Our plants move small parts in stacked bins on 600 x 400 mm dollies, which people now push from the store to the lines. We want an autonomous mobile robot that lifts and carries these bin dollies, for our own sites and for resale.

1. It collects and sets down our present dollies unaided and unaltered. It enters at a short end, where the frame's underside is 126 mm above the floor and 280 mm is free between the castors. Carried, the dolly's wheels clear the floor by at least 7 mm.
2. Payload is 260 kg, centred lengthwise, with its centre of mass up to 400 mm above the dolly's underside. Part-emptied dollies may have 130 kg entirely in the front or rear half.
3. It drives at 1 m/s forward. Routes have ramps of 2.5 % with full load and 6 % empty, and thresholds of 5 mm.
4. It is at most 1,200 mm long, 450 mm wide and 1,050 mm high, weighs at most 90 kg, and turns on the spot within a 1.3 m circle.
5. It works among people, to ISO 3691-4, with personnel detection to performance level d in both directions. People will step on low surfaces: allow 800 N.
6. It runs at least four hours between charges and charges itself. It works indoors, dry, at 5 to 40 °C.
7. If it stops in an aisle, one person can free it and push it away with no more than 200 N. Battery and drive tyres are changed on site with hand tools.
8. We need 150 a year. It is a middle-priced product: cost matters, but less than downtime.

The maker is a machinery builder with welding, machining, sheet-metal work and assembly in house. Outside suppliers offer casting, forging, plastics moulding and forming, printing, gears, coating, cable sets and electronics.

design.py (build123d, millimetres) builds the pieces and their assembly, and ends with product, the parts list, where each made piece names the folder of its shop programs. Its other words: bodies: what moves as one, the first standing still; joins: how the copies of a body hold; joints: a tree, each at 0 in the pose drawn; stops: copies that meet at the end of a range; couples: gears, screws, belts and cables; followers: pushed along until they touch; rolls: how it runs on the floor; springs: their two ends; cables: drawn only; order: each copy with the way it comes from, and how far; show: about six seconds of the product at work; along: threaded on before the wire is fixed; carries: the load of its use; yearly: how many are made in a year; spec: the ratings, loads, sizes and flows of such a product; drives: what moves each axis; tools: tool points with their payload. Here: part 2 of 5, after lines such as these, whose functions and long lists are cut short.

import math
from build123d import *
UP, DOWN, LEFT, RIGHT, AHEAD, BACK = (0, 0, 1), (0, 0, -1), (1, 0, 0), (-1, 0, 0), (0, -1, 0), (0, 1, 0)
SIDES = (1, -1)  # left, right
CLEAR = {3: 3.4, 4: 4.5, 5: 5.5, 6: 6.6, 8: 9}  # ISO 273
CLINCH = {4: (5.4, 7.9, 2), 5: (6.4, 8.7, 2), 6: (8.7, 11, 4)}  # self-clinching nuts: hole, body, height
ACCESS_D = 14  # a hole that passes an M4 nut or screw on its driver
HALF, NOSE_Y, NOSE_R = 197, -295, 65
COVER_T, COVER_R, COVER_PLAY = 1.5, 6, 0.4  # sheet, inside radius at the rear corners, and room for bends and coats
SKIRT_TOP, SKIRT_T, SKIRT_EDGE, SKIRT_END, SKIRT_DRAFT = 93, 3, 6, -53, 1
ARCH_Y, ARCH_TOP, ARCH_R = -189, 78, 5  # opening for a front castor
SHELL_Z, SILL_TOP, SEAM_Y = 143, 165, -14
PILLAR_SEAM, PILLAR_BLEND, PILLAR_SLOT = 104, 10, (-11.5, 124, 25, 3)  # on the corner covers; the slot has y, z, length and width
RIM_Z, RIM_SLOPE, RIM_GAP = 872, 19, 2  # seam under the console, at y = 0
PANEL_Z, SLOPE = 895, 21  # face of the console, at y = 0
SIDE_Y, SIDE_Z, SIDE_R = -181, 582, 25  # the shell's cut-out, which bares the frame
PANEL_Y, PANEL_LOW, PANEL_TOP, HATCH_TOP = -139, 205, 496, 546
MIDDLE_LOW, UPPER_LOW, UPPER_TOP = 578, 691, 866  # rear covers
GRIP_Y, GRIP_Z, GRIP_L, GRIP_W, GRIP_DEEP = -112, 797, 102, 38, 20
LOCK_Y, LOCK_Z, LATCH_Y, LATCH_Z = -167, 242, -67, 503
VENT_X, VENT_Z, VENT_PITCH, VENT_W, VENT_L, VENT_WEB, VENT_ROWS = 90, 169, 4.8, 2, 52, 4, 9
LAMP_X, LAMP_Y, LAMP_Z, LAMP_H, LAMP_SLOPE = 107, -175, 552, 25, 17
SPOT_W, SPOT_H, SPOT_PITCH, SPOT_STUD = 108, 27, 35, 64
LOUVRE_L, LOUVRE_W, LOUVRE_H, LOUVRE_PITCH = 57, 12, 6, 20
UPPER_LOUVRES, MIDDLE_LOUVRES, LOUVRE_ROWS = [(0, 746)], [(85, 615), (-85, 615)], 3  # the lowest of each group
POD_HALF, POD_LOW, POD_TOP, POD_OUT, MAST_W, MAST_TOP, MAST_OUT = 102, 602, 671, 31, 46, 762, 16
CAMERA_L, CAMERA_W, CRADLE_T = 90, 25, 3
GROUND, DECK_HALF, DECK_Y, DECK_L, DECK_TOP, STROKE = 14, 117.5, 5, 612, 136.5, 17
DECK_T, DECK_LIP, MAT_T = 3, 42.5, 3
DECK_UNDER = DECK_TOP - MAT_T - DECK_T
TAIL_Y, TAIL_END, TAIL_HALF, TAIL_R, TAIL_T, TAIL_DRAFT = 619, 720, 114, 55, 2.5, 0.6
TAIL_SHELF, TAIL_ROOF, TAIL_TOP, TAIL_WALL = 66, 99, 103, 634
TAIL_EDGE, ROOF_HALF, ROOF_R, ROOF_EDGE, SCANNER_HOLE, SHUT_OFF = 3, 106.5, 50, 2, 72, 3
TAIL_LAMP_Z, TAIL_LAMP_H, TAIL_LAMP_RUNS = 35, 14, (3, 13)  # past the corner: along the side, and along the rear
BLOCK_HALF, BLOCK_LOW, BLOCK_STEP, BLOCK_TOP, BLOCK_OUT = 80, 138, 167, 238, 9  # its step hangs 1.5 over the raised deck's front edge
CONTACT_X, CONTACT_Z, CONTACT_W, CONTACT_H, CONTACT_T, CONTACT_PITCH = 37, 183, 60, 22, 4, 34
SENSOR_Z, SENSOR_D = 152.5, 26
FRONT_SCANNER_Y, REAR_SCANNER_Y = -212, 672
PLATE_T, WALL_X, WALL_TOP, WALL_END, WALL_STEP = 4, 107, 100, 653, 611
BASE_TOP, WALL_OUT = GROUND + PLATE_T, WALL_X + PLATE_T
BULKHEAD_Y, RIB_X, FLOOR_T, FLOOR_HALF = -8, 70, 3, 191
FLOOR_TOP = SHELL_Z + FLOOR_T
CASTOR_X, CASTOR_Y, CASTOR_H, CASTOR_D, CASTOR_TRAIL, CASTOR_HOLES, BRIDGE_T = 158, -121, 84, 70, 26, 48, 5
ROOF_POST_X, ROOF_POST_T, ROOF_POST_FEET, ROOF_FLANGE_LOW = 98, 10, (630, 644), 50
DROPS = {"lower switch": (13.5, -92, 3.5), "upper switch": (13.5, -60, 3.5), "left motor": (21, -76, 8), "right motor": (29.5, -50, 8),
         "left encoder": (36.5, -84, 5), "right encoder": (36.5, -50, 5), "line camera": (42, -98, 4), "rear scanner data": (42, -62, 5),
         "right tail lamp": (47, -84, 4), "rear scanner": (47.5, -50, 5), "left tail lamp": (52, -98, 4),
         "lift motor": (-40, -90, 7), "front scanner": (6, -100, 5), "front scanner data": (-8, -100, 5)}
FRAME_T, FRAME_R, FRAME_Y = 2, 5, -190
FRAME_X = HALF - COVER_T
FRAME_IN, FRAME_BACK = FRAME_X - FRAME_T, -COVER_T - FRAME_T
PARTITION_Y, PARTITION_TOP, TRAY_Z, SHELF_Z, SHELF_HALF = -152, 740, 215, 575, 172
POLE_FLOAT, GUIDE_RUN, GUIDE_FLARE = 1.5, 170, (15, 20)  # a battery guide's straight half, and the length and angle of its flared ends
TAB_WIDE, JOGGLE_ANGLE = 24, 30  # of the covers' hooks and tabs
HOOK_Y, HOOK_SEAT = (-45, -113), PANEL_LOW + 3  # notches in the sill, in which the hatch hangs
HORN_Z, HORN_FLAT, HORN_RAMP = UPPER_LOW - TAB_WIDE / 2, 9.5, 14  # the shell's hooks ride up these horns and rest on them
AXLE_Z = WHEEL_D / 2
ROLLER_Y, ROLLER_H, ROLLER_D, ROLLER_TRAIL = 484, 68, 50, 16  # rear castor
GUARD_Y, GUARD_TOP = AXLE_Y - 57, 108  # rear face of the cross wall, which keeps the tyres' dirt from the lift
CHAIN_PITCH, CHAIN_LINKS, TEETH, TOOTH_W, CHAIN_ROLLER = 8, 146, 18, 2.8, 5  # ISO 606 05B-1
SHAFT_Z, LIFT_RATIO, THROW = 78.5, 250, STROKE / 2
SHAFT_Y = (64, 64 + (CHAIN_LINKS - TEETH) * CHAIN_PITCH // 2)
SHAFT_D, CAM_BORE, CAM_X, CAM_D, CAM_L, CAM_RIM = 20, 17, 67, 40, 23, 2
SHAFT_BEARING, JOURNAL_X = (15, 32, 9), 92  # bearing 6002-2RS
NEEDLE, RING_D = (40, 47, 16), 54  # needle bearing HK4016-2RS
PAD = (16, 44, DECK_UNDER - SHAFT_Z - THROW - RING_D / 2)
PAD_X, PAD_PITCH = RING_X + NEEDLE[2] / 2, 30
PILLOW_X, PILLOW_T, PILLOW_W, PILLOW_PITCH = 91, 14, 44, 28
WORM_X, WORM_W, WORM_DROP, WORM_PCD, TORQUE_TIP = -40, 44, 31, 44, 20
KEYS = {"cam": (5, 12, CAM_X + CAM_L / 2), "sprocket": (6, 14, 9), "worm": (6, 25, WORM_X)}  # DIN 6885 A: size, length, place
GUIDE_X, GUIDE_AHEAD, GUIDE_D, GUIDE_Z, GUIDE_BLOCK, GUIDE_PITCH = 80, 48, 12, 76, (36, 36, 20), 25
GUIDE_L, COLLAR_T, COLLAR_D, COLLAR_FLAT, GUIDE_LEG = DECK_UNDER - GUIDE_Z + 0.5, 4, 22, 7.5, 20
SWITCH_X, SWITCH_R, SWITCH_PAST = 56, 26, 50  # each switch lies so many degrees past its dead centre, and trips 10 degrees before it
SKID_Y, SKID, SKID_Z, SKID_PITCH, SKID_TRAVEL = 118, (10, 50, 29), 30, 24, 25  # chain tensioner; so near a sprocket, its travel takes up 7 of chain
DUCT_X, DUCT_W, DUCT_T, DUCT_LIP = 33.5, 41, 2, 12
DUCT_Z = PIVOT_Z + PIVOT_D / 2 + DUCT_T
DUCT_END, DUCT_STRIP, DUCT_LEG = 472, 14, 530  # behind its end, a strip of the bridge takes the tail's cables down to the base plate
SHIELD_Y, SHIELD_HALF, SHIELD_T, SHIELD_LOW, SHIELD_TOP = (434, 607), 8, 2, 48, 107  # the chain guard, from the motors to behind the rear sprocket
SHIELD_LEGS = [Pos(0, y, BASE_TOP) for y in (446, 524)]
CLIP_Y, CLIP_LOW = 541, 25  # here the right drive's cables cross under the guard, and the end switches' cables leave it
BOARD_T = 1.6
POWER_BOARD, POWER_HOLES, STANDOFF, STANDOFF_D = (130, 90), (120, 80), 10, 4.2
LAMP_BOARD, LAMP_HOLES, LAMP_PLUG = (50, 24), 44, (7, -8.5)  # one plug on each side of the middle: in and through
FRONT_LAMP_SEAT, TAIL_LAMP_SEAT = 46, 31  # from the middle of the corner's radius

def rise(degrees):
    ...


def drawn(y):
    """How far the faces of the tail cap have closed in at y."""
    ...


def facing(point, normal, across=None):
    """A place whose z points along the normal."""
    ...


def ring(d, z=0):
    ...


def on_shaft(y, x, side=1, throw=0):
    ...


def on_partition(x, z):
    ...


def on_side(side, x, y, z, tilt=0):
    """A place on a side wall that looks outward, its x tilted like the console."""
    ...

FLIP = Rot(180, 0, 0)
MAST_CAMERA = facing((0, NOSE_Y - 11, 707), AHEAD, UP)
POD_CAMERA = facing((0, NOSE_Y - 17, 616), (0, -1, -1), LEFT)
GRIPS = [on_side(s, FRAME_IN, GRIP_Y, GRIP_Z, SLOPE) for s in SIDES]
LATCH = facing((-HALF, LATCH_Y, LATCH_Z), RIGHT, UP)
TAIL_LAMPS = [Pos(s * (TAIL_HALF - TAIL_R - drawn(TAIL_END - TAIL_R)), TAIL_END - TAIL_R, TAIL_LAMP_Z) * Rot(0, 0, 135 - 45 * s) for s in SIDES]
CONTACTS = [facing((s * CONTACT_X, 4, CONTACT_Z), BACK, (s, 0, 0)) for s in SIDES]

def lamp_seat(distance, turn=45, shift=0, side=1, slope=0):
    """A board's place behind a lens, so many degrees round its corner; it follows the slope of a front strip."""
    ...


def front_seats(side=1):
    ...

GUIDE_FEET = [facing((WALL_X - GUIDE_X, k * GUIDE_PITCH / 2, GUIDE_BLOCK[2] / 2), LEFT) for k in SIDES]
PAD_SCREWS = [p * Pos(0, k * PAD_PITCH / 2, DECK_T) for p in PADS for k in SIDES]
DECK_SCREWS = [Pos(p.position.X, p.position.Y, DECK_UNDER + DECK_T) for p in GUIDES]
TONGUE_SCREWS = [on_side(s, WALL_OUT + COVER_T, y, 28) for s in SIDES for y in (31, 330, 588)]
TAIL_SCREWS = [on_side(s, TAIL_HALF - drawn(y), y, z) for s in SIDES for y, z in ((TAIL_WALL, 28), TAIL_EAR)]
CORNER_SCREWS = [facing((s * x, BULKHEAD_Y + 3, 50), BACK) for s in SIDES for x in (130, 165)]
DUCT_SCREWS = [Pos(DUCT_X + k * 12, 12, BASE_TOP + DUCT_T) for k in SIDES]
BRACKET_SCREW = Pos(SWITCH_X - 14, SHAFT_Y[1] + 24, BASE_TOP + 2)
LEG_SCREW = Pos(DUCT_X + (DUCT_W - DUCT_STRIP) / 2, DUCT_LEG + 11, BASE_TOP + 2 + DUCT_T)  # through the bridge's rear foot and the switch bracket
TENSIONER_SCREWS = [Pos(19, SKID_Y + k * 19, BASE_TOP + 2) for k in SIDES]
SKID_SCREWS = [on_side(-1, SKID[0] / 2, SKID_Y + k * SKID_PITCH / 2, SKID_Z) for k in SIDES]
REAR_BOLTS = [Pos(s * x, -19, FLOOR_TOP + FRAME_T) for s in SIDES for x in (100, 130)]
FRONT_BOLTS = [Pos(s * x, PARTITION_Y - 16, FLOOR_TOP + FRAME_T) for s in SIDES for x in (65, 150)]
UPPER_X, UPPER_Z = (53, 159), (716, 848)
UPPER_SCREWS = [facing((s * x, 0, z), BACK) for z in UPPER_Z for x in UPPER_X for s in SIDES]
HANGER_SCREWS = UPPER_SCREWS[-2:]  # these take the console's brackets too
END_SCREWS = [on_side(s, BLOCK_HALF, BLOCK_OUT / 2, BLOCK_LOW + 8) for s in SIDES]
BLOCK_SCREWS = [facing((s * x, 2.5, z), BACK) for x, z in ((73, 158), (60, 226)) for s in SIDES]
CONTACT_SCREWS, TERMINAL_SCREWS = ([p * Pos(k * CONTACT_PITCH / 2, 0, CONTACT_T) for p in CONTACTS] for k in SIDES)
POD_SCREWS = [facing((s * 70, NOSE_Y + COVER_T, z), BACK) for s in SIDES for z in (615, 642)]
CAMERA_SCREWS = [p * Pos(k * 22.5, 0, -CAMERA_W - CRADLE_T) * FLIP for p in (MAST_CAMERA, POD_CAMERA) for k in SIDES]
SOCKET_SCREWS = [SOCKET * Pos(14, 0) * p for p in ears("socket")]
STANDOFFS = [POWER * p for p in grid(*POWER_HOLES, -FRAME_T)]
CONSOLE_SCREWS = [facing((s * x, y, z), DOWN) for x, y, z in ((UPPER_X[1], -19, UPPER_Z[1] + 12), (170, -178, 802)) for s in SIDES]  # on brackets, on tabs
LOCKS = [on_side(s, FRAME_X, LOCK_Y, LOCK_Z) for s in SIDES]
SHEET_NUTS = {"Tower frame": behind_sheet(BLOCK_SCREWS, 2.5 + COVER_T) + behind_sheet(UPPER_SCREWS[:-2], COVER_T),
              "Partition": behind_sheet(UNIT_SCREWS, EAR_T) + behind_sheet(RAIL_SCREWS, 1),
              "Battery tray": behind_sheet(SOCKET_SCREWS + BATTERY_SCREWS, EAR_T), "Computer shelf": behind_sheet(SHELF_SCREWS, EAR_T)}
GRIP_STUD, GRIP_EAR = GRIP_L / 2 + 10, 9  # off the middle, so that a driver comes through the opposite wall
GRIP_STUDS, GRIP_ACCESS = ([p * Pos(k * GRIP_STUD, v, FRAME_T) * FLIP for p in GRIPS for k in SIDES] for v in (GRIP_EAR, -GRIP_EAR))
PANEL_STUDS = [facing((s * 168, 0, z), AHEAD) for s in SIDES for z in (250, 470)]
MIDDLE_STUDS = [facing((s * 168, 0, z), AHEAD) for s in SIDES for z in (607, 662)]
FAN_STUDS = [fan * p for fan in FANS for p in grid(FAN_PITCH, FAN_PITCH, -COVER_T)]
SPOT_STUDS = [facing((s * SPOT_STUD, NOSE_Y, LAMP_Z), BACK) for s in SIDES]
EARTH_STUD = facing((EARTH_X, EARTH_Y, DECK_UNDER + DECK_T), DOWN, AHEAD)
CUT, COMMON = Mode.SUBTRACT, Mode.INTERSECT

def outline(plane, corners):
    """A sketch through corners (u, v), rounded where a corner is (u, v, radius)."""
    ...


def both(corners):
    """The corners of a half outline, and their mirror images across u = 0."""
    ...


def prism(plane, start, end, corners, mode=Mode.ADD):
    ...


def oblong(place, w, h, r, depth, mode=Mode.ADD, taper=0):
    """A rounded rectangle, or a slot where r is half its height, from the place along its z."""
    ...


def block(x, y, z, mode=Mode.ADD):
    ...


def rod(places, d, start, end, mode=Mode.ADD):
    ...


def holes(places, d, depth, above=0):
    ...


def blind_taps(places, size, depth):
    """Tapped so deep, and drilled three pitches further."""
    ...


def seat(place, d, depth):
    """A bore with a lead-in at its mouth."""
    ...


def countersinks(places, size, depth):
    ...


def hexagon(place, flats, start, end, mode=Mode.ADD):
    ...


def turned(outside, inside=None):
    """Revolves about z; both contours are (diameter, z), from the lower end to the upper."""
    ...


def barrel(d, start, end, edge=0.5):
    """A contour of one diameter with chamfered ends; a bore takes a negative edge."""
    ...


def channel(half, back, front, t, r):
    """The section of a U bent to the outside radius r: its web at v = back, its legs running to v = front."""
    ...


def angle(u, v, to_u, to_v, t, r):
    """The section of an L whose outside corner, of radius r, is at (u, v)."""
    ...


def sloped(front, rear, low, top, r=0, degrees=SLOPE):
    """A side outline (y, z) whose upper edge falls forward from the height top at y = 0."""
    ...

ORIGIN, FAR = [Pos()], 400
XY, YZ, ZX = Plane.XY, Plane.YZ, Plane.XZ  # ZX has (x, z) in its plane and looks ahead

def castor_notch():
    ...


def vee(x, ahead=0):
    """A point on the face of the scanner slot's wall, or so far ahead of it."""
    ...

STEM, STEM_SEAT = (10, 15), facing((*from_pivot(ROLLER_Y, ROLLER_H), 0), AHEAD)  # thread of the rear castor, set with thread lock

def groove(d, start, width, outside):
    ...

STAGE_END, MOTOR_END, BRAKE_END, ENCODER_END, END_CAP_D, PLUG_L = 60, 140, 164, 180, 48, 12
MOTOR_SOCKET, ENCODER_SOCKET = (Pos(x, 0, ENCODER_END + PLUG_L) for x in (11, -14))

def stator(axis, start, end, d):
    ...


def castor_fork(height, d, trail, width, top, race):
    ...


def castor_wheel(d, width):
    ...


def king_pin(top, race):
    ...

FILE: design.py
def make_castor_wheel():
    return castor_wheel(CASTOR_D, 25)


def make_rear_castor_stem():
    with BuildPart() as stem:
        king_pin(-11, 30)
        hexagon(Pos(), 26, -4, 0)
        rod(ORIGIN, STEM[0], 0, STEM[1])
    return stem.part


def make_rear_castor_fork():
    return castor_fork(ROLLER_H, ROLLER_D, ROLLER_TRAIL, 18, -11, 32)


def make_rear_castor_wheel():
    return castor_wheel(ROLLER_D, 18)


# ---------------------------------------------------------------- lift: four eccentrics on two chained shafts
SHAFT_END, JOURNAL_D = JOURNAL_X + SHAFT_BEARING[2], SHAFT_BEARING[0] + 0.01  # m5
SHAFT_HALF = [(SHAFT_D - 0.05, CAM_X - 0.5), (SHAFT_D - 1, CAM_X), (CAM_BORE + 0.02, CAM_X), (CAM_BORE + 0.02, JOURNAL_X - 0.4), (CAM_BORE - 0.4, JOURNAL_X),
              (JOURNAL_D, JOURNAL_X), *barrel(JOURNAL_D, 0, SHAFT_END)[2:]]
SHAFT_OUTSIDE = [(d, -z) for d, z in reversed(SHAFT_HALF)] + SHAFT_HALF
KEY_DEPTH = {5: 3, 6: 3.5}
KEYWAYS = [(size, length, z, (CAM_BORE if size == 5 else SHAFT_D) / 2 - KEY_DEPTH[size])
           for size, length, z in [*KEYS.values(), (*KEYS["cam"][:2], -KEYS["cam"][2])]]  # size, length, place, floor


def keyway(z, floor):
    return facing((floor, 0, z), LEFT, UP)


def make_lift_shaft():
    with BuildPart() as shaft:
        turned(SHAFT_OUTSIDE)
        for size, length, z, floor in KEYWAYS:
            oblong(keyway(z, floor), length, size, size / 2, 10, CUT)
    return shaft.part


def make_key(size, length):
    with BuildPart() as key:
        oblong(Pos(), length, size, size / 2, size)
    return key.part


CAM_GROOVE = (37.5, CAM_RIM + NEEDLE[2] + 0.4, 1.85)  # DIN 471
CAM_OUTSIDE = [(NEEDLE[1] - 1, 0), (NEEDLE[1] - 1, CAM_RIM), (CAM_D, CAM_RIM), *barrel(CAM_D, 0, CAM_L)[2:]]
CAM_KEYWAY = CAM_BORE / 2 + 2.3


def make_eccentric():
    with BuildPart() as cam:
        turned(CAM_OUTSIDE)
        groove(*CAM_GROOVE, CAM_D)
        seat(Pos(-THROW, 0) * FLIP, CAM_BORE, CAM_L)
        block((-THROW, CAM_KEYWAY - THROW), (-2.5, 2.5), (0, CAM_L), CUT)
    return cam.part


RING_BORE = NEEDLE[1] - 0.05  # the drawn cup is pressed in
RING_OUTSIDE, RING_INSIDE = barrel(RING_D, 0, NEEDLE[2]), barrel(RING_BORE, 0, NEEDLE[2], -0.5)


def make_cam_roller():
    with BuildPart() as roller:
        turned(RING_OUTSIDE, RING_INSIDE)
    return roller.part


NEEDLE_SEAL = 2.5


def make_needle_cup():
    bore, outside, width = NEEDLE
    with BuildPart() as cup:  # with a lip seal at each end
        turned(barrel(outside, 0, width, 0.4), [(bore + 0.1, 0), (bore + 0.1, width)])
        rod(ORIGIN, outside - 2, NEEDLE_SEAL, width - NEEDLE_SEAL, CUT)
    return cup.part


def make_needle_cage():
    bore, outside, width = NEEDLE
    return make_sleeve(bore, outside - 2.1, NEEDLE_SEAL + 0.1, width - NEEDLE_SEAL - 0.1)


PILLOW_OUTLINE = both([(PILLOW_W / 2, BASE_TOP - SHAFT_Z), (PILLOW_W / 2, PILLOW_W / 2, 14)])
PILLOW_BORE, PILLOW_SEAT, PILLOW_LIP, FOOT_TAP = SHAFT_BEARING[1] + 0.01, SHAFT_END - PILLOW_X + 0.3, 25, 10  # H7: the outer ring slides in
PILLOW_FEET = [facing((k * PILLOW_PITCH / 2, BASE_TOP - SHAFT_Z, -PILLOW_T / 2), AHEAD) for k in SIDES]


def make_bearing_block():
    with BuildPart() as pillow:
        prism(XY, -PILLOW_T, 0, PILLOW_OUTLINE)
        holes(ORIGIN, PILLOW_LIP, PILLOW_T)
        seat(Pos(), PILLOW_BORE, PILLOW_SEAT)
        blind_taps(PILLOW_FEET, 5, FOOT_TAP)
    return pillow.part


GUIDE_BUSH, LEG_FACE = (GUIDE_D, 14, 20), COLLAR_FLAT + 0.3


def make_guide_block():
    reach, width, height = GUIDE_BLOCK
    with BuildPart() as guide:
        block((WALL_X - GUIDE_X - reach, WALL_X - GUIDE_X), (-width / 2, width / 2), (0, height))
        block((LEG_FACE, WALL_X - GUIDE_X), (-width / 2, width / 2), (-GUIDE_LEG, 0))  # keeps the pin from turning
        seat(Pos(0, 0, height), GUIDE_BUSH[1], height)
        blind_taps(GUIDE_FEET, 5, FOOT_TAP)
    return guide.part


GUIDE_PLAY = 0.3  # the blocks stand on welded walls, a little out of square, and the deck sinks by its own weight
GUIDE_SHANK = GUIDE_D - GUIDE_PLAY
GUIDE_OUTSIDE = [(COLLAR_D, -GUIDE_L - COLLAR_T), (COLLAR_D, -GUIDE_L), (GUIDE_SHANK, -GUIDE_L), *barrel(GUIDE_SHANK, -GUIDE_L, 0)[2:]]
GUIDE_TAP = 24  # the deck's screw reaches a pin that has fallen onto its clip
GUIDE_GROOVE = (9, GUIDE_Z + GUIDE_BLOCK[2] + 1 + STROKE - DECK_UNDER, 1.15)  # DIN 6799; the clip stays 1 above the block


def make_guide_pin():
    with BuildPart() as pin:  # its collar keeps the deck on, and its clip keeps it in the block while the deck is off
        turned(GUIDE_OUTSIDE)
        groove(*GUIDE_GROOVE, GUIDE_D)
        block((COLLAR_FLAT, COLLAR_D), (-COLLAR_D, COLLAR_D), (-FAR, 0), CUT)
        blind_taps(ORIGIN, 5, GUIDE_TAP)
    return pin.part


PAD_HOLES, PAD_TAP = [Pos(0, k * PAD_PITCH / 2) for k in SIDES], 8.5


def make_lift_pad():
    with BuildPart() as pad:
        block((-PAD[0] / 2, PAD[0] / 2), (-PAD[1] / 2, PAD[1] / 2), (-PAD[2], 0))
        blind_taps(PAD_HOLES, 4, PAD_TAP)
    return pad.part


def make_deck():
    top, end, r = DECK_UNDER + DECK_T, DECK_Y + DECK_L, 2 * DECK_T
    with BuildPart() as deck:
        prism(ZX, r - end, -DECK_Y, channel(DECK_HALF, top, top - DECK_LIP, DECK_T, r))
        prism(YZ, r - DECK_HALF + 1, DECK_HALF - r - 1, angle(end, top, end - 20, top - DECK_LIP, DECK_T, r))
        countersinks(PAD_SCREWS, 4, DECK_T)
        holes(DECK_SCREWS, CLEAR[6], DECK_T)  # wide: the pins find their place before they are tightened
        holes([EARTH_STUD], 4, 0, DECK_T)
    return deck.part


def make_deck_mat():
    with BuildPart() as mat:
        oblong(Pos(0, DECK_Y + DECK_L / 2 - DECK_T, DECK_TOP), 2 * DECK_HALF - 4 * DECK_T, DECK_L - 2 * DECK_T, 3, -MAT_T)
        holes(DECK_SCREWS, 13, 0, MAT_T)
    return mat.part


PITCH_R = CHAIN_PITCH / 2 / math.sin(math.pi / TEETH)
SPROCKET_HUB = (32, 18.6)


def make_sprocket():
    with BuildPart() as sprocket:
        Cylinder(PITCH_R + 1.9, TOOTH_W)
        with PolarLocations(PITCH_R, TEETH):
            Cylinder(CHAIN_ROLLER / 2 + 0.1, TOOTH_W, mode=CUT)
        rod(ORIGIN, SPROCKET_HUB[0], 0, SPROCKET_HUB[1])
        holes(ORIGIN, SHAFT_D, 5, 20)
        block((0, SHAFT_D / 2 + 2.8), (-3, 3), (-5, 20), CUT)
        holes([facing((0, SPROCKET_HUB[0] / 2, 10), BACK)], 5, 8)
    return sprocket.part


def make_chain():
    span, step = SHAFT_Y[1] - SHAFT_Y[0], 360 / TEETH
    run = [Pos(s * PITCH_R, -k * CHAIN_PITCH) for s in SIDES for k in range(1, span // CHAIN_PITCH)]
    wrap = [Pos(0, y) * Rot(0, 0, turn + k * step) * Pos(PITCH_R, 0) for y, turn in ((0, 0), (-span, 180)) for k in range(TEETH // 2 + 1)]
    with BuildPart() as chain:
        for s in SIDES:
            middle = Pos(0, -span / 2, s * 1.55) * Rot(0, 0, 90)
            oblong(middle, span + 2 * PITCH_R + 7, 2 * PITCH_R + 7, PITCH_R + 3.5, s * 2)
            oblong(middle, span + 2 * PITCH_R - 7, 2 * PITCH_R - 7, PITCH_R, s * 2, CUT)
        rod(run + wrap, CHAIN_ROLLER - 0.4, -1.55, 1.55)
    return chain.part


SKID_TOP = SHAFT_Z - PITCH_R - 3.5


def make_chain_skid():
    length, height = SKID[1:]
    with BuildPart() as skid:  # is set up against the lower run, which the load always leaves slack
        prism(YZ, -SKID[0] / 2, SKID[0] / 2, [(SKID_Y + c[0], SKID_TOP + c[1], c[2]) for c in both([(length / 2, -height, 2), (length / 2, 0, 18)])])
        holes(SKID_SCREWS, CLEAR[4], SKID[0])
    return skid.part


def make_tensioner_bracket():
    x = SKID[0] / 2
    with BuildPart() as bracket:
        prism(ZX, -SKID_Y - SKID[1] / 2, SKID[1] / 2 - SKID_Y, angle(x, BASE_TOP, x + 22, SKID_Z + SKID_TRAVEL + 9, 2, 4))
        for p in SKID_SCREWS:
            oblong(Pos(0, 0, SKID_TRAVEL / 2) * p * Rot(0, 0, 90), SKID_TRAVEL + CLEAR[4], CLEAR[4], CLEAR[4], -SKID[0] - 2, CUT)
        holes(TENSIONER_SCREWS, CLEAR[4], 2)
    return bracket.part


# The bought lift drive: z is the hollow shaft's axis, x is up, and the motor lies along y.
WORM_AXIS = facing((-WORM_DROP, 0, 0), BACK)
WORM_STAGE, WORM_MOTOR, WORM_END = 60, 140, 168
LIFT_SOCKET = facing((END_CAP_D / 2 + PLUG_L - WORM_DROP, (WORM_MOTOR + WORM_END) / 2, 0), LEFT)  # M23: phases and earth, and 8 contacts for the encoder
WORM_HOLES = ring(WORM_PCD, WORM_W / 2)


def make_lift_gearbox():
    with BuildPart() as housing:
        prism(XY, -WORM_W / 2, WORM_W / 2, [(-WORM_DROP - 25, -32, 6), (30.5, -32, 20), (30.5, 32, 20), (-WORM_DROP - 25, 32, 6)])
        rod([WORM_AXIS], 46, 32, WORM_STAGE)  # planetary stage ahead of the worm
        Cylinder(26.5, 20, mode=CUT)
        Cylinder(15.05, WORM_W, mode=CUT)
        rod([WORM_AXIS], 14, -26, WORM_STAGE, CUT)
        holes(WORM_HOLES, 5, 11)
    return housing.part


def make_torque_arm():
    tip = SHAFT_Y[0] - GUARD_Y - 6
    with BuildPart() as arm:  # the gearbox hangs on its shaft, and this tip floats in the cross wall
        prism(XY, 0, PLATE_T, both([(TORQUE_TIP / 2, tip, 3), (TORQUE_TIP / 2, tip + 20, 20), (26, -22, 20), (26, 26, 10)]))
        holes(ORIGIN, 31, 0, PLATE_T)
        holes(ring(WORM_PCD), CLEAR[5], 0, PLATE_T)
    return arm.part


def make_lift_worm_wheel():
    with BuildPart() as wheel:
        Cylinder(15, WORM_W + 2)
        Cylinder(24.5, 19.8)
        Cylinder(SHAFT_D / 2, 60, mode=CUT)
        block((0, SHAFT_D / 2 + 2.8), (-3, 3), (-30, 30), CUT)
    return wheel.part


def make_lift_stator():
    with BuildPart() as motor:
        stator(WORM_AXIS, WORM_STAGE, WORM_MOTOR, 50)
    return motor.part


def make_lift_rotor():
    with BuildPart() as rotor:
        rod([WORM_AXIS], 6, -25, WORM_MOTOR + 6)
        rod([WORM_AXIS], 12.4, -14, 14)  # worm
        rod([WORM_AXIS], 28, WORM_STAGE + 7.2, WORM_MOTOR - 7.2)
    return rotor.part


def make_lift_encoder():
    with BuildPart() as encoder:
        rod([WORM_AXIS], END_CAP_D, WORM_MOTOR, WORM_END)
        rod([WORM_AXIS], 6.1, WORM_MOTOR, WORM_MOTOR + 7, CUT)
        rod([LIFT_SOCKET], 23, -PLUG_L - 6, 0)
    return encoder.part


# They see the rim of an eccentric: up, down.
END_SWITCHES = [on_shaft(SHAFT_Y[1], SWITCH_X) * Rot(0, 0, turn) * Pos(SWITCH_R, 0) * Rot(0, 0, -turn) for turn in (SWITCH_PAST, 180 - SWITCH_PAST)]


def make_switch_bracket():
    y = SHAFT_Y[1]
    with BuildPart() as bracket:
        prism(ZX, -y - 32, 42 - y, angle(SWITCH_X + 2, BASE_TOP, SWITCH_X - 22, SHAFT_Z + SWITCH_R, 2, 4))
        oblong(on_side(1, SWITCH_X, y + 20, SHAFT_Z), 64, 24, 12, 5, CUT)  # passes the shaft
        holes(END_SWITCHES, 8.4, 0, 2)
        holes([BRACKET_SCREW, LEG_SCREW], CLEAR[4], 2 + DUCT_T)
        for u in (-4, 20):
            for z in (28, 46):
                oblong(on_side(1, SWITCH_X, y + u, z), 8, 3, 1.5, 2, CUT)  # for cable ties
    return bracket.part


def make_end_switch():
    with BuildPart() as switch:
        rod(ORIGIN, 8, -22, CAM_X - SWITCH_X - 1)
        hexagon(Pos(), 13, -4, 0)
    return switch.part


def make_cable_bridge():
    inner, outer, front, t, r, sweep = DUCT_X - DUCT_W / 2, DUCT_X + DUCT_W / 2, 23, DUCT_T, 2 * DUCT_T, 10
    foot, toe = LEG_SCREW.position.Z, LEG_SCREW.position.Y + 6
    face = [(1, BASE_TOP), (front + t, BASE_TOP, r), (front + t, DUCT_Z - t, r - t), (DUCT_LEG - t, DUCT_Z - t, sweep - t), (DUCT_LEG - t, foot - t, r), (toe, foot - t)]
    back = [(toe, foot), (DUCT_LEG, foot, r - t), (DUCT_LEG, DUCT_Z, sweep), (front, DUCT_Z, r), (front, BASE_TOP + t, r - t), (1, BASE_TOP + t)]
    with BuildPart() as bridge:  # stands on two feet, and lies on the cross wall and the pivot pin
        prism(YZ, inner, outer, face + back)
        block((inner, outer - DUCT_STRIP), (DUCT_END, toe), (0, DUCT_Z), CUT)  # the drives' cables fall here; ties go round the strip that is left
        prism(ZX, -DUCT_END, -front - 20, angle(inner - r, DUCT_Z - t, DUCT_X, DUCT_Z + DUCT_LIP, t, r))  # a lip between cables and chain
        holes([*DUCT_SCREWS, LEG_SCREW], CLEAR[4], t)
        for y in range(DUCT_END - 12, front, -100):
            for k in SIDES:
                oblong(Pos(DUCT_X + k * 15, y, DUCT_Z) * Rot(0, 0, 90), 8, 3, 1.5, -t, CUT)  # for cable ties
    return bridge.part


def cable_clip(place, d, reach):
    """A springy jaw round a cable that runs along z; it opens to x, and stands on what lies so far behind."""
    oblong(place * Pos(-reach / 2, 0, -3), reach + d + 3.6, d + 3.6, d, 6)
    holes([place], d + 0.4, 3, 3)
    prism(Plane(place), -3, 3, [(0, 0.4 * d), (d / 2, 0.4 * d), (d / 2 + 2, d / 2 + 0.5), (d / 2 + 2, -d / 2 - 0.5), (d / 2, -0.4 * d), (0, -0.4 * d)], CUT)


CROSSING_X, CROSSING_Z = 3, AXLE_Z - MOTOR_SOCKET.position.X * math.sqrt(0.5)


def make_chain_guard():
    (front, rear), half, t = SHIELD_Y, SHIELD_HALF, SHIELD_T
    reach = CLIP_Y - SHIELD_LEGS[1].position.Y
    with BuildPart() as guard:  # a trough round both runs and the rear sprocket; the deck is its lid
        prism(ZX, -rear, -front, both([(half, SHIELD_LOW, 2 * t), (half, SHIELD_TOP)]))
        rod(SHIELD_LEGS, 12, 0, SHIELD_LOW + t - BASE_TOP)
        cable_clip(facing((CROSSING_X, CLIP_Y, CROSSING_Z), LEFT, BACK), DROPS["right motor"][2], reach - 5)
        cable_clip(facing((CROSSING_X, CLIP_Y, CLIP_LOW), LEFT, BACK), DROPS["right encoder"][2], reach - 3)
        x, _, d = DROPS["lower switch"]
        for p in END_SWITCHES:
            cable_clip(facing((x, CLIP_Y, p.position.Z), BACK, LEFT), d, x - half + t)
        prism(ZX, t - rear, -front, both([(half - t, SHIELD_LOW + t, t), (half - t, SHIELD_TOP)]), CUT)
        oblong(on_side(1, -half, SHAFT_Y[1], SHIELD_TOP, 90), 2 * (SHIELD_TOP - SHAFT_Z) + SPROCKET_HUB[0] + 4, SPROCKET_HUB[0] + 4, 20, 2 * half, CUT)
        holes(SHIELD_LEGS, 6, 0, 11)
    return guard.part


# ---------------------------------------------------------------- tower frame: one weldment
def make_tower_frame():
    top = RIM_Z - 1.2
    tip, drop = FRAME_Y - HORN_FLAT - HORN_RAMP, HORN_RAMP * rise(JOGGLE_ANGLE)
    horn = [(FRAME_Y, HORN_Z), (FRAME_Y - HORN_FLAT, HORN_Z), (tip, HORN_Z - drop, 3), (tip, HORN_Z - drop - 8, 3), (FRAME_Y, HORN_Z - 30)]
    side = [(0, SILL_TOP + 0.5), (0, top - 2.5), (-2.5 / rise(RIM_SLOPE), top - 2.5), (FRAME_Y, top + FRAME_Y * rise(RIM_SLOPE)), *horn, (FRAME_Y, 615),
            (LAMP_Y + 8, 615, 5), (LAMP_Y + 8, 555, 5), (FRAME_Y, 555), (FRAME_Y, SILL_TOP + 0.5)]
    notch = both([(TAB_WIDE / 2 + 0.5, 0), (TAB_WIDE / 2 + 0.5, 2), (TAB_WIDE / 2 + 4, 6)])
    with BuildPart() as frame:
        prism(XY, SILL_TOP, top, channel(FRAME_X, -COVER_T, tip, FRAME_T, COVER_R + 1))
        prism(YZ, -FAR, FAR, side, COMMON)
        block((-178, 178), (FRAME_BACK, -COVER_T), (FLOOR_TOP + FRAME_R, SILL_TOP + 1))
        for s in SIDES:
            prism(YZ, s * 130 - 40, s * 130 + 40, angle(-COVER_T, FLOOR_TOP, -28, SILL_TOP, FRAME_T, FRAME_R))  # feet
        prism(ZX, 0, 10, both([(66, 140), (66, 195, 5)]), CUT)  # back of the contact block
        for z, w, h in ((365, 290, 220), (640, 270, 100), (778, 250, 108)):
            oblong(facing((0, 0, z), AHEAD, LEFT), w, h, 12, 10, CUT)  # windows for service, and for the fans
        prism(YZ, 100, FAR, sloped(PANEL_Y + 10, -26, PANEL_LOW + 25, PANEL_TOP - 16, 12), CUT)
        prism(YZ, -FAR, -100, sloped(PANEL_Y + 4, -23, PANEL_LOW + 8, PANEL_TOP + 5, 5), CUT)  # the battery passes here
        for y in HOOK_Y:
            prism(YZ, -FAR, -100, [(y + u, HOOK_SEAT + v) for u, v in notch], CUT)
        for p in CONSOLE_SCREWS[2:]:  # tabs that carry the console; a driver reaches them from the open front
            x, y, z = p.position
            s = math.copysign(1, x)
            block((x, s * FAR), (y - 14, y + 14), (z - 4, z + 20), CUT)
            prism(ZX, -y - 12, 12 - y, angle(s * FRAME_X, z + FRAME_T, x - s * 7, z - 4, FRAME_T, 2 * FRAME_T))
        for p in GRIPS:
            oblong(p, GRIP_L + 1, GRIP_W + 1, GRIP_W, FRAME_T, CUT)
        holes(REAR_BOLTS, CLEAR[5], FRAME_T)
        holes(SHEET_NUTS["Tower frame"], CLINCH[4][0], FRAME_T)
        holes(GRIP_STUDS, 4, 0, FRAME_T)
        holes(GRIP_ACCESS, ACCESS_D, 0, FRAME_T)
        holes(CONSOLE_SCREWS[2:], CLEAR[5], FRAME_T)  # wide, for the moulding's scatter
        holes(HANGER_SCREWS, CLEAR[5], 6)
        holes(PANEL_STUDS + MIDDLE_STUDS, CLEAR[5], 0, 6)
        holes(LOCKS, 8, FRAME_T)
        holes([LATCH], CLINCH[6][0], 6)
    return frame.part


GROMMET, GROMMET_R, WINDOW_Z = (92, 32), 10, 690
CABLE_WINDOWS = [(0, 178, *GROMMET), (118, 178, *GROMMET), (-118, 178, *GROMMET), (-118, WINDOW_Z, *GROMMET), (161, 356, 28, 42)]  # x, z, width, height

def make_partition():
    face = PARTITION_Y - FRAME_T
    with BuildPart() as plate:
        prism(XY, SILL_TOP + 3, PARTITION_TOP, channel(FRAME_IN, face, PANEL_Y + 3, FRAME_T, FRAME_R))
        prism(YZ, -175, 175, angle(PARTITION_Y, FLOOR_TOP, PARTITION_Y - 25, SILL_TOP + 5, FRAME_T, FRAME_R))
        for x, z, w, h in CABLE_WINDOWS:
            oblong(on_partition(x, z), w, h, GROMMET_R, -FRAME_T, CUT)
        holes([on_partition(p.position.X, p.position.Z) for p in PANEL_STUDS + MIDDLE_STUDS], ACCESS_D, FRAME_T)  # for the rear covers' nuts
        holes(FRONT_BOLTS, CLEAR[5], FRAME_T)
        holes(SHEET_NUTS["Partition"], CLINCH[4][0], FRAME_T)
        holes(STANDOFFS, STANDOFF_D, 0, FRAME_T)
        for x in (-181, -169, 169, 181):
            for z in (300, 530, 635):
                oblong(on_partition(x, z) * Rot(0, 0, 90), 8, 3, 1.5, -FRAME_T, CUT)  # for cable ties
    return plate.part


def shelf(z):
    """A channel between the frame's rear wall and the partition, with ways for a screwdriver to the rear bolts."""
    middle, half = (FRAME_BACK + PARTITION_Y) / 2, (FRAME_BACK - PARTITION_Y) / 2
    prism(YZ, -SHELF_HALF, SHELF_HALF, [(c[0] + middle, *c[1:]) for c in channel(half, z, z - 18, FRAME_T, FRAME_R)])
    rod(REAR_BOLTS, 12, z - FLOOR_TOP - 5, z - FLOOR_TOP, CUT)


def make_battery_tray():
    with BuildPart() as tray:
        shelf(TRAY_Z)
        holes(SHEET_NUTS["Battery tray"], CLINCH[4][0], FRAME_T)
    return tray.part


def make_battery_guide():
    (flare, degrees), t, r, height = GUIDE_FLARE, FRAME_T, 2 * FRAME_T, 24
    turn, shift = math.radians(degrees), t * rise(degrees / 2)
    x, y = GUIDE_RUN + flare * math.cos(turn), flare * math.sin(turn)
    with BuildPart() as guide:  # takes the battery at the sill and leads it onto its socket, and holds it when the robot brakes
        prism(XY, r, height, both([(GUIDE_RUN, 0, r), (x, y), (x - t * math.sin(turn), y + t * math.cos(turn)), (GUIDE_RUN - shift, t, r - t)]))
        for start, end in ((-160, -140), (-90, 90), (140, 160)):  # feet, between the ways to the rear bolts
            prism(YZ, start, end, angle(0, 0, 15, height, t, r))
    return guide.part


def make_computer_shelf():
    with BuildPart() as tray:
        shelf(SHELF_Z)
        holes(SHEET_NUTS["Computer shelf"], CLINCH[4][0], FRAME_T)
        holes(SOCKET_SCREWS, ACCESS_D, 0, FAR)
    return tray.part


HANGER_TOP = CONSOLE_SCREWS[0].position.Z + FRAME_T
HANGERS = [Pos(s * UPPER_X[1], FRAME_BACK, HANGER_TOP) for s in SIDES]
HANGER_HOLE, HANGER_NUT = Pos(0, CONSOLE_SCREWS[0].position.Y - FRAME_BACK), facing((0, 0, UPPER_Z[1] - HANGER_TOP), BACK)


def make_console_bracket():
    with BuildPart() as bracket:  # is screwed to the console on the bench
        prism(YZ, -10, 10, angle(0, 0, -23, -23, FRAME_T, 2 * FRAME_T))
        holes([HANGER_HOLE], CLEAR[5], FRAME_T)
        holes([HANGER_NUT], CLINCH[4][0], FRAME_T)
    return bracket.part


# ---------------------------------------------------------------- covers
def round_nose(run, inset, side=1):
    """The point (x, y) so far inside the skin; run is measured in the sheet's middle, from where the corner begins."""
    r = NOSE_R - COVER_T / 2
    turn = min(max(run / r, 0), math.pi / 2)
    x, y = HALF - NOSE_R + min(run, 0) + (NOSE_R - inset) * math.sin(turn), NOSE_Y + NOSE_R - (NOSE_R - inset) * math.cos(turn)
    return side * x, y + max(run - r * math.pi / 2, 0)


VENTS = [(VENT_X - HALF + NOSE_R + (k + row % 2 / 2) * (VENT_L + VENT_WEB), VENT_Z + row * VENT_PITCH) for row in range(VENT_ROWS)
         for k in range(3 - row % 2)]  # run, height
SIDE_CUT = [(0, 0), (0, SIDE_Z), (SIDE_Y, SIDE_Z + SIDE_Y * rise(SLOPE), SIDE_R), (SIDE_Y, 0)]
MAST_WINDOW, POD_WINDOW = (34, 99), (634, 100, 54)  # where the cameras' cradles pass the shell


def lamp_band(z, height, y=0, slope=0):
    """The side view (y, z) of a lamp strip whose middle passes through (y, z)."""
    return [(y + run, z + run * rise(slope) + k * height / 2) for run, k in ((-100, -1), (150, -1), (150, 1), (-100, 1))]


def sloping_strip(start, end, z, slope, height):
    """A cutter square to the shell, from x = start on its front to y = end on its side; its lower edge is z high at the nose, and rises with y."""
    quarter = (NOSE_R - COVER_T / 2) * math.pi / 2
    runs = [start - HALF + NOSE_R, *[quarter * k / 8 for k in range(9)], quarter + end - NOSE_Y - NOSE_R]
    sections = []
    for run in runs:
        low = z + (round_nose(run, 0)[1] - NOSE_Y) * rise(slope)
        sections.append(Face(Wire.make_polygon([(*round_nose(run, inset), low + up) for inset, up in ((-4, 0), (5, 0), (5, height), (-4, height))])))
    loft(sections, ruled=True)


def make_front_shell():
    with BuildPart() as window:
        sloping_strip(LAMP_X, LAMP_Y, LAMP_Z - LAMP_H / 2, LAMP_SLOPE, LAMP_H + 0.4)
        sloping_strip(0, 0, RIM_Z + NOSE_Y * rise(RIM_SLOPE) - RIM_GAP, RIM_SLOPE, 120)
        for run, z in VENTS:
            marks = [run + VENT_L * k / 3 for k in range(4)]
            prism(XY, z - VENT_W / 2, z + VENT_W / 2, [round_nose(m, -8) for m in marks] + [round_nose(m, 8) for m in reversed(marks)])
        mirror(about=YZ)
    with BuildPart() as shell:
        prism(XY, SHELL_Z, RIM_Z, channel(HALF, NOSE_Y, SEAM_Y - 0.5, COVER_T, NOSE_R))
        prism(YZ, -FAR, FAR, SIDE_CUT, CUT)
        add(window.part, mode=CUT)
        for p in GRIPS:
            oblong(p, GRIP_L + 0.6, GRIP_W + 0.6, GRIP_W, 10, CUT)
        oblong(facing((0, NOSE_Y, LAMP_Z), BACK, LEFT), SPOT_W + 0.6, SPOT_H + 0.6, 2, 5, CUT)
        oblong(facing((0, NOSE_Y, MAST_CAMERA.position.Z), BACK, UP), MAST_WINDOW[1], MAST_WINDOW[0], MAST_WINDOW[0], 5, CUT)
        oblong(facing((0, NOSE_Y, POD_WINDOW[0]), BACK, LEFT), *POD_WINDOW[1:], 4, 5, CUT)
        holes(POD_SCREWS, CLEAR[4], COVER_T)
        holes(SPOT_STUDS, 4, 0, COVER_T)
    return shell.part


TAB_JOGGLE, HOOK_JOGGLE = FRAME_T + COVER_PLAY, FRAME_T + 2 * COVER_PLAY
SHELL_TABS, SHELL_HOOKS = ([facing((s * FRAME_X, FRAME_Y - 8, z), (-s, 0, 0), BACK) for s in SIDES] for z in (LOCK_Z, UPPER_LOW))
HATCH_HOOKS = [facing((-FRAME_X, y, HOOK_SEAT + FRAME_T / rise(JOGGLE_ANGLE)), LEFT, DOWN) for y in HOOK_Y]  # their ramps rest on the notches' floors
TAB_NUT = LOCK_Y - FRAME_Y + 8


def joggled(foot, tongue, step):
    """A strip that is welded inside a cover at z = 0 and reaches along x behind the frame."""
    run, shift, r = step / rise(JOGGLE_ANGLE), COVER_T * rise(JOGGLE_ANGLE / 2), COVER_T
    under = [(-foot, 0), (0, 0, r + COVER_T), (run, step, r), (tongue, step)]
    over = [(tongue, step + COVER_T), (run - shift, step + COVER_T, r + COVER_T), (-shift, COVER_T, r), (-foot, COVER_T)]
    prism(ZX, -TAB_WIDE / 2, TAB_WIDE / 2, under + over)


def make_shell_tab():
    with BuildPart() as tab:
        joggled(24, TAB_NUT + 10, TAB_JOGGLE)
        holes([Pos(TAB_NUT, 0)], CLINCH[6][0], 0, 6)
    return tab.part


def make_cover_hook():
    with BuildPart() as hook:
        joggled(20, 14, HOOK_JOGGLE)
    return hook.part


def louvred(low, top, groups):
    l, w, h = LOUVRE_L, LOUVRE_W, LOUVRE_H
    with BuildPart() as hood:
        prism(YZ, -l, l, [(-w / 2, 0), (w / 2, 0), (-w / 2, h)])
        prism(ZX, -w, w, both([(l / 2, 0), (l / 2 - h, h)]), COMMON)
    places = [facing((x, 0, z + k * LOUVRE_PITCH), BACK, RIGHT) for x, z in groups for k in range(LOUVRE_ROWS)]
    with BuildPart() as cover:
        prism(XY, low, top, channel(HALF + COVER_PLAY, 0, SEAM_Y, COVER_T, COVER_R + COVER_T))
        with Locations(*places):
            add(hood.part)
        with Locations(*[p * Pos(0, 0, -COVER_T) for p in places]):
            add(hood.part, mode=CUT)
    return cover.part


def make_upper_rear_cover():
    with BuildPart() as cover:
        add(louvred(UPPER_LOW, UPPER_TOP, UPPER_LOUVRES))
        holes(UPPER_SCREWS, CLEAR[4], COVER_T)
        holes(FAN_STUDS[:4], 4, 0, COVER_T)
    return cover.part


def make_middle_rear_cover():
    with BuildPart() as cover:
        add(louvred(MIDDLE_LOW, UPPER_LOW - 1, MIDDLE_LOUVRES))
        holes(MIDDLE_STUDS + FAN_STUDS[4:], 4, 0, COVER_T)
    return cover.part


def make_lower_rear_cover():
    top = PANEL_TOP + SEAM_Y * rise(SLOPE)
    with BuildPart() as cover:
        prism(XY, PANEL_LOW, top, channel(HALF + COVER_PLAY, 0, PANEL_Y, COVER_T, COVER_R + COVER_T))
        prism(YZ, -FAR, FAR, [(1, PANEL_LOW), (1, top), (SEAM_Y, top), (PANEL_Y, PANEL_TOP + PANEL_Y * rise(SLOPE), 6), (PANEL_Y, PANEL_LOW, 6)], COMMON)
        block((-FAR, 0), (-FAR, SEAM_Y - 1), (0, 900), CUT)  # on the right the hatch takes over
        holes(PANEL_STUDS, 4, 0, COVER_T)
        holes(BLOCK_SCREWS[2:], CLEAR[4], 6)
    return cover.part


def make_hatch():
    with BuildPart() as hatch:
        prism(YZ, -HALF, -FRAME_X, sloped(PANEL_Y, SEAM_Y - 2.5, PANEL_LOW, HATCH_TOP, 5))
        holes([LATCH], 8, COVER_T)
    return hatch.part


def make_tongue_cover():
    with BuildPart() as cover:
        prism(YZ, WALL_OUT, WALL_OUT + COVER_T, [(0.5, GROUND), (TAIL_Y - 0.5, GROUND), (TAIL_Y - 0.5, 72), (WALL_STEP, 72), (WALL_STEP, WALL_TOP - 1),
                                                 (0.5, WALL_TOP - 1)])
        prism(YZ, 0, FAR, castor_notch(), CUT)
        holes(TONGUE_SCREWS, CLEAR[4], COVER_T)
    return cover.part


def skirt_body(inset, end):
    """The skirt, or the room so far inside it, as far back as end."""
    with BuildPart() as body:
        extrude(outline(XY.offset(BASE_TOP), both([(HALF - inset, NOSE_Y + inset, NOSE_R - inset), (HALF - inset, end, NOSE_R - inset)])),
                SKIRT_TOP - inset - BASE_TOP, dir=UP, taper=SKIRT_DRAFT)
        fillet(body.faces().sort_by(Axis.Z)[-1].edges(), SKIRT_EDGE - inset)
    return body.part


SCANNER_ROOM = 57
SKIRT_TRIM = both([(SCANNER_ROOM, FRONT_SCANNER_Y - SCANNER_ROOM - 1, SCANNER_ROOM - 1), vee(SCANNER_ROOM, 0.7), vee(180, 0.7), (180, 50)])


def make_skirt():
    with BuildPart() as skirt:
        add(skirt_body(0, 40))
        add(skirt_body(SKIRT_T, 40), mode=CUT)
        block((-FAR, FAR), (SKIRT_END, FAR), (0, FAR), CUT)
        prism(XY, 0, FAR, SKIRT_TRIM, CUT)
        prism(YZ, -FAR, FAR, [(ARCH_Y, 0), (ARCH_Y, ARCH_TOP, ARCH_R), (0, ARCH_TOP), (0, 0)], CUT)
    return skirt.part


def make_skirt_post():
    top = SKIRT_TOP - SKIRT_T - BASE_TOP
    with BuildPart() as post:
        turned([(14, 0), (14, top - 10), (28, top - 3), (28, top)])
        holes(ORIGIN, 6, 0, 11)
    return post.part


def make_corner_cover(side=1):
    t, x, r = 3, WALL_OUT + COVER_T + 0.5, COVER_R + COVER_T
    with BuildPart() as cover:
        prism(XY, BASE_TOP, SILL_TOP, angle(HALF, 0, BLOCK_HALF + 1, SKIRT_END + 0.5, t, r))
        block((0, x), (-10, 0), (0, WALL_TOP + 1), CUT)
        prism(YZ, 0, FAR, [(-FAR, SKIRT_TOP), (SEAM_Y - 1.5, SKIRT_TOP, PILLAR_BLEND), (SEAM_Y - 1.5, FAR), (-FAR, FAR)], CUT)
        rim = cover.faces().sort_by(Axis.X)[-1].edges()
        fillet(rim.filter_by_position(Axis.Y, SKIRT_END + 1, SEAM_Y).filter_by_position(Axis.Z, SKIRT_TOP - 1, SILL_TOP - 1), t - 1)
        block((0, 180), (-10, 0.1 - COVER_T), (SHELL_Z, FAR), CUT)
        prism(XY, SKIRT_TOP - t, SKIRT_TOP, [(HALF - 2, SKIRT_END + 0.5), (HALF - 2, vee(HALF - 6)[1]), vee(HALF - 6, 0.7),
                                             (SKIRT_END - FRONT_SCANNER_Y + 1.5, SKIRT_END + 0.5)])
        block((x, HALF - 8), (BULKHEAD_Y, -1), (BASE_TOP, ARCH_TOP + 4))
        oblong(facing(((x + HALF - 8) / 2, BULKHEAD_Y + t, 0), BACK, LEFT), HALF - x - 22, 2 * ARCH_TOP - 10, 8, 6, CUT, taper=-45)  # room for the dolly's castor
        holes(CORNER_SCREWS, CLEAR[4], t)
        prism(XY, PILLAR_SEAM, PILLAR_SEAM + 0.8, angle(HALF, 0, BLOCK_HALF, SKIRT_END, 0.6, r), CUT)
        y, z, length, width = PILLAR_SLOT
        oblong(on_side(1, HALF, y, z, 90), length, width, width, -t, CUT)
        if side < 0:
            mirror(about=YZ, mode=Mode.REPLACE)
    return cover.part


def tail_body(inset=0):
    """The cap's outside, or the room so far inside it."""
    wall, end, top = TAIL_WALL - inset, TAIL_END - inset, TAIL_ROOF - 0.5 - inset
    plan = both([(TAIL_HALF - inset - drawn(TAIL_Y), TAIL_Y), (TAIL_HALF - inset - drawn(end), end, TAIL_R - inset)])
    with BuildPart() as pillars:
        prism(XY, GROUND + 10, FAR, plan)
        prism(YZ, -FAR, FAR, [(TAIL_Y, 0), (wall, 0), *[(y, top - drawn(y)) for y in (wall, TAIL_Y)]], COMMON)
    with BuildPart() as body:
        prism(XY, 0, FAR, plan)
        prism(YZ, -FAR, FAR, [(TAIL_Y, GROUND), (TAIL_END, BASE_TOP), *[(y, TAIL_SHELF - inset - drawn(y)) for y in (TAIL_END, TAIL_Y)]], COMMON)
        fillet([e for e in max(body.faces(), key=lambda f: f.normal_at().Z).edges() if e.center().Y > TAIL_Y + 1], TAIL_EDGE - inset)
        add(pillars.part)
    return body.part


def tail_openings():
    """For the scanner and for the roof's flange. Their sides lean, as the halves of the mould shut on each other there."""
    half, wall, lean = SCANNER_HOLE / 2, TAIL_WALL - TAIL_T, rise(SHUT_OFF)
    with BuildPart() as openings:
        prism(XY, TAIL_SHELF - 10, FAR, both([(half + (REAR_SCANNER_Y - TAIL_Y) * lean, TAIL_Y), (half - half * lean, REAR_SCANNER_Y + half, half - 1)]))
        prism(XY, TAIL_SHELF, FAR, both([(WALL_X + (wall - TAIL_Y) * lean, TAIL_Y), (WALL_X, wall)]))
    return openings.part


def tail_room():
    with BuildPart() as room:
        add(tail_openings())
        add(tail_body(), mode=COMMON)
        add(tail_body(TAIL_T))
    return room.part


def flared(start, low, high):
    """The side view of an opening that widens to the rear."""
    more = 120 * rise(TAIL_DRAFT)
    return [(start, low), (start + 120, low - more), (start + 120, high + more), (start, high)]


def tail_moulding():
    (x, y, z), (side, rear) = TAIL_LAMPS[0].position, TAIL_LAMP_RUNS
    with BuildPart() as cap:
        add(tail_body())
        add(tail_room(), mode=CUT)
        for s in SIDES:
            prism(YZ, s * (x - rear), s * FAR, flared(y - side, z - TAIL_LAMP_H / 2, z + TAIL_LAMP_H / 2), CUT)
    return cap.part


def make_tail_cap():
    with BuildPart() as cap:
        add(tail_moulding())
        holes(TAIL_SCREWS, CLEAR[4], TAIL_T + 1, 1)
    return cap.part


ROOF_T = TAIL_TOP - TAIL_ROOF
ROOF_BEND = 7.5  # inside radius, the least that this plate takes
ROOF_HOLE, ROOF_HOLE_CUT = SCANNER_HOLE + 1, 50  # lies close to the bend, so it is cut small and milled to size after bending
ROOF_PLAN = both([(ROOF_HALF, TAIL_Y), (ROOF_HALF, TAIL_END, ROOF_R)])


def roof_blank():
    with BuildPart() as roof:
        prism(YZ, -FAR, FAR, angle(TAIL_Y, TAIL_TOP, TAIL_END, ROOF_FLANGE_LOW, ROOF_T, ROOF_BEND + ROOF_T))
        prism(XY, 0, FAR, ROOF_PLAN, COMMON)
        holes([Pos(0, REAR_SCANNER_Y, TAIL_TOP)], ROOF_HOLE_CUT, ROOF_T)
    return roof.part


def make_tail_roof():
    with BuildPart() as roof:  # bears a foot, and carries it past scanner and cap to its two posts
        add(roof_blank())
        holes([Pos(0, REAR_SCANNER_Y, TAIL_TOP)], ROOF_HOLE, ROOF_T)
        with BuildPart(mode=CUT):
            block((-FAR, FAR), (TAIL_Y, TAIL_END + 1), (TAIL_TOP - ROOF_EDGE, TAIL_TOP))
            with BuildPart(mode=CUT) as rounded:
                prism(XY, TAIL_ROOF, TAIL_TOP, ROOF_PLAN)
                fillet([e for e in rounded.faces().sort_by(Axis.Z)[-1].edges() if e.center().Y > TAIL_Y + 1], ROOF_EDGE)
    return roof.part


ROOF_POST_TAPS = [facing((0, y, BASE_TOP), DOWN) for y in ROOF_POST_FEET]


def make_roof_post():
    front, neck, heel, shoulder = TAIL_Y + ROOF_T, TAIL_WALL - TAIL_T - 0.5, WALL_END - 2, TAIL_SHELF - TAIL_T - 2.5
    with BuildPart() as post:  # is welded into the roof's bend
        prism(YZ, -ROOF_POST_T / 2, ROOF_POST_T / 2, [(front, BASE_TOP), (heel, BASE_TOP), (heel, shoulder, 15), (neck, shoulder, 3), (neck, TAIL_ROOF),
                                                      (front, TAIL_ROOF, ROOF_BEND)])
        blind_taps(ROOF_POST_TAPS, 5, FOOT_TAP)
    return post.part


def lens(r, wall, runs, height, proud, seats, slope=0):
    """An opal lamp lens round a corner of radius r about the origin. It goes in from behind, on the diagonal, and carries its boards."""
    a, b = (run - 0.3 for run in runs)
    out, inner, back, lap = r + proud, r - wall, r - wall - 3.5, 3
    y = -r * math.sqrt(0.5)
    posts = [p * Pos(k * LAMP_HOLES / 2, 0, BOARD_T) for p in seats for k in SIDES]

    def room(radius, end):
        """The plan of what lies inside a radius, between the strip's ends less so much."""
        return [(end - a, -radius), (radius, -radius, radius), (radius, b - end), (end - a, b - end)]

    with BuildPart() as window:
        prism(XY, -60, 60, room(inner, 2))
        prism(YZ, -FAR, FAR, lamp_band(0, height - 5, y, slope), COMMON)
    with BuildPart() as flange:
        prism(XY, -60, 60, [(-a - lap, -inner), (inner, -inner, inner), (inner, b + lap), (back, b + lap), (back, -back, back), (-a - lap, -back)])
        prism(YZ, -FAR, FAR, lamp_band(0, height + 2 * lap, y, slope), COMMON)
        add(window.part, mode=CUT)
    with BuildPart() as post:
        rod(posts, 5.6, 0, 30)
        prism(XY, -60, 60, room(inner + 0.3, 0), COMMON)
    with BuildPart() as glass:
        prism(XY, -60, 60, [(-a + out - inner, -out), (out, -out, out), (out, b - out + inner), (inner, b), (inner, -inner, inner), (-a, -inner)])
        prism(YZ, -FAR, FAR, lamp_band(0, height - 0.6, y, slope), COMMON)
        add([flange.part, post.part])
        holes(posts, 1.7, 0, 6)
    return glass.part


def make_front_lens(side=1):
    with BuildPart() as glass:
        add(lens(NOSE_R, COVER_T, (HALF - NOSE_R - LAMP_X, LAMP_Y - NOSE_Y - NOSE_R), LAMP_H, 0.8, front_seats(), LAMP_SLOPE))
        if side < 0:
            mirror(about=YZ, mode=Mode.REPLACE)
    return glass.part


def make_tail_lens():
    return lens(TAIL_R, TAIL_T + 0.05, TAIL_LAMP_RUNS, TAIL_LAMP_H, 0, [lamp_seat(TAIL_LAMP_SEAT)])


def make_grip():
    t, out = 3, FRAME_T
    with BuildPart() as grip:  # flush with the frame, so that the shell slides over it
        oblong(Pos(0, 0, out), GRIP_L, GRIP_W, GRIP_W, -GRIP_DEEP - t)
        oblong(Pos(0, GRIP_EAR), 2 * GRIP_STUD + 16, 16, 8, -t)
        oblong(Pos(), GRIP_L + 6, GRIP_W + 6, GRIP_W, -t)
        oblong(Pos(0, 0, out), GRIP_L - 2 * t, GRIP_W - 2 * t, GRIP_W, -GRIP_DEEP, CUT)
        fillet(grip.faces().sort_by(Axis.Z)[-1].inner_wires()[0].edges(), 2)
        holes([Pos(k * GRIP_STUD, GRIP_EAR) for k in SIDES], CLEAR[4], t)
    return grip.part


def make_camera_housing():
    y, lip = NOSE_Y, POD_LOW + 35
    with BuildPart() as mast:
        oblong(facing((0, y, MAST_TOP - 72), AHEAD, UP), 144, MAST_W, MAST_W, MAST_OUT)
        fillet(mast.faces().sort_by(Axis.Y)[0].edges(), 3)
    with BuildPart() as cradles:
        for p in (MAST_CAMERA, POD_CAMERA):
            oblong(p, CAMERA_L + 7, CAMERA_W + 7, CAMERA_W, -CAMERA_W - CRADLE_T)
        block((-FAR, FAR), (-FAR, y - 1), (0, 900), CUT)
    with BuildPart() as pod:
        with BuildSketch(YZ):
            with BuildLine():
                Polyline((y - POD_OUT, lip), (y - POD_OUT, POD_LOW + 21), (y - POD_OUT + 21, POD_LOW), (y, POD_LOW), (y, POD_TOP), (y - 3, POD_TOP))
                ThreePointArc((y - 3, POD_TOP), (y - 11, lip + 13), (y - POD_OUT, lip))
            make_face()
        extrude(amount=POD_HALF, both=True)
        with BuildSketch(XY):
            with BuildLine():
                Polyline((-POD_HALF, y - 3.5), (-POD_HALF, y), (POD_HALF, y), (POD_HALF, y - 3.5))
                ThreePointArc((POD_HALF, y - 3.5), (0, y - POD_OUT), (-POD_HALF, y - 3.5))
            make_face()
        extrude(amount=900, dir=UP, mode=COMMON)
        add([mast.part, cradles.part])
        for p in (MAST_CAMERA, POD_CAMERA):
            oblong(p * Pos(0, 0, -CAMERA_W), CAMERA_L + 1, CAMERA_W + 1, CAMERA_W, 60, CUT)
            oblong(p * Pos(36, 0, -CAMERA_W), 12, 9, 3, -CRADLE_T, CUT)  # USB plug
        oblong(MAST_CAMERA * Pos(0, 0, 1), CAMERA_L + 1, CAMERA_W + 1, CAMERA_W, 12, CUT, taper=-40)  # flared for the camera's cone
        chute = facing((0, y - MAST_OUT, lip + 10), (0, -1, rise(13)), LEFT)  # opens the cone downward
        prism(Plane(chute), 0, 8, both([(MAST_W / 2 - 4, 0), (CAMERA_W / 2 - 2, 21)]), CUT)
        holes(CAMERA_SCREWS, CLEAR[3], CRADLE_T)
        holes([p * Pos(0, 0, -COVER_T) for p in POD_SCREWS], 5, 7.5)
    return pod.part


def make_contact_block():
    with BuildPart() as body:
        prism(ZX, 0, COVER_T, both([(BLOCK_HALF, 112), (BLOCK_HALF, BLOCK_STEP), (73, BLOCK_STEP), (73, PANEL_LOW - 1)]))
        prism(ZX, -5, 0, both([(73, BLOCK_STEP - 5), (73, BLOCK_TOP, 3)]))
        prism(ZX, -BLOCK_OUT, 0, both([(BLOCK_HALF, BLOCK_LOW, 2), (BLOCK_HALF, BLOCK_STEP, 2)]))
        block((-64, 64), (-6, 0), (CONTACT_Z - 10, CONTACT_Z + 10))  # insulates the terminals from the frame
        for p in CONTACTS:
            oblong(p, CONTACT_W + 0.6, CONTACT_H + 0.6, 2, 5, CUT)
        holes(CONTACT_SCREWS + TERMINAL_SCREWS, CLEAR[4], 20)
        holes(BLOCK_SCREWS, CLEAR[4], 6)
        holes(BLOCK_SCREWS, 8.5, 0, 10)
        holes(END_SCREWS, 1.7, 8)
        sensor = facing((0, 2, SENSOR_Z), BACK)
        holes([sensor], SENSOR_D + 0.6, 0, 10)
        holes([sensor], 8.6, 10)
    return body.part


def make_charge_contact():
    with BuildPart() as pad:
        oblong(Pos(), CONTACT_W, CONTACT_H, 2, CONTACT_T)
        countersinks([Pos(k * CONTACT_PITCH / 2, 0, CONTACT_T) for k in SIDES], 4, CONTACT_T)
    return pad.part


# ---------------------------------------------------------------- console: moulded, drawn along z
MOULD_WALL = 40
RIM_PLANE = Plane(Pos(0, 0, RIM_Z) * Rot(RIM_SLOPE, 0, 0))


def console_section(plane, inset):
    with BuildPart() as column:
        prism(XY, 700, 950, both([(HALF - inset, NOSE_Y + inset, NOSE_R - inset), (HALF - inset, -inset, max(COVER_R + COVER_T - inset, 2))]))
        split(bisect_by=plane, keep=Keep.BOTTOM)
    return max(column.faces(), key=lambda f: f.normal_at().Z)
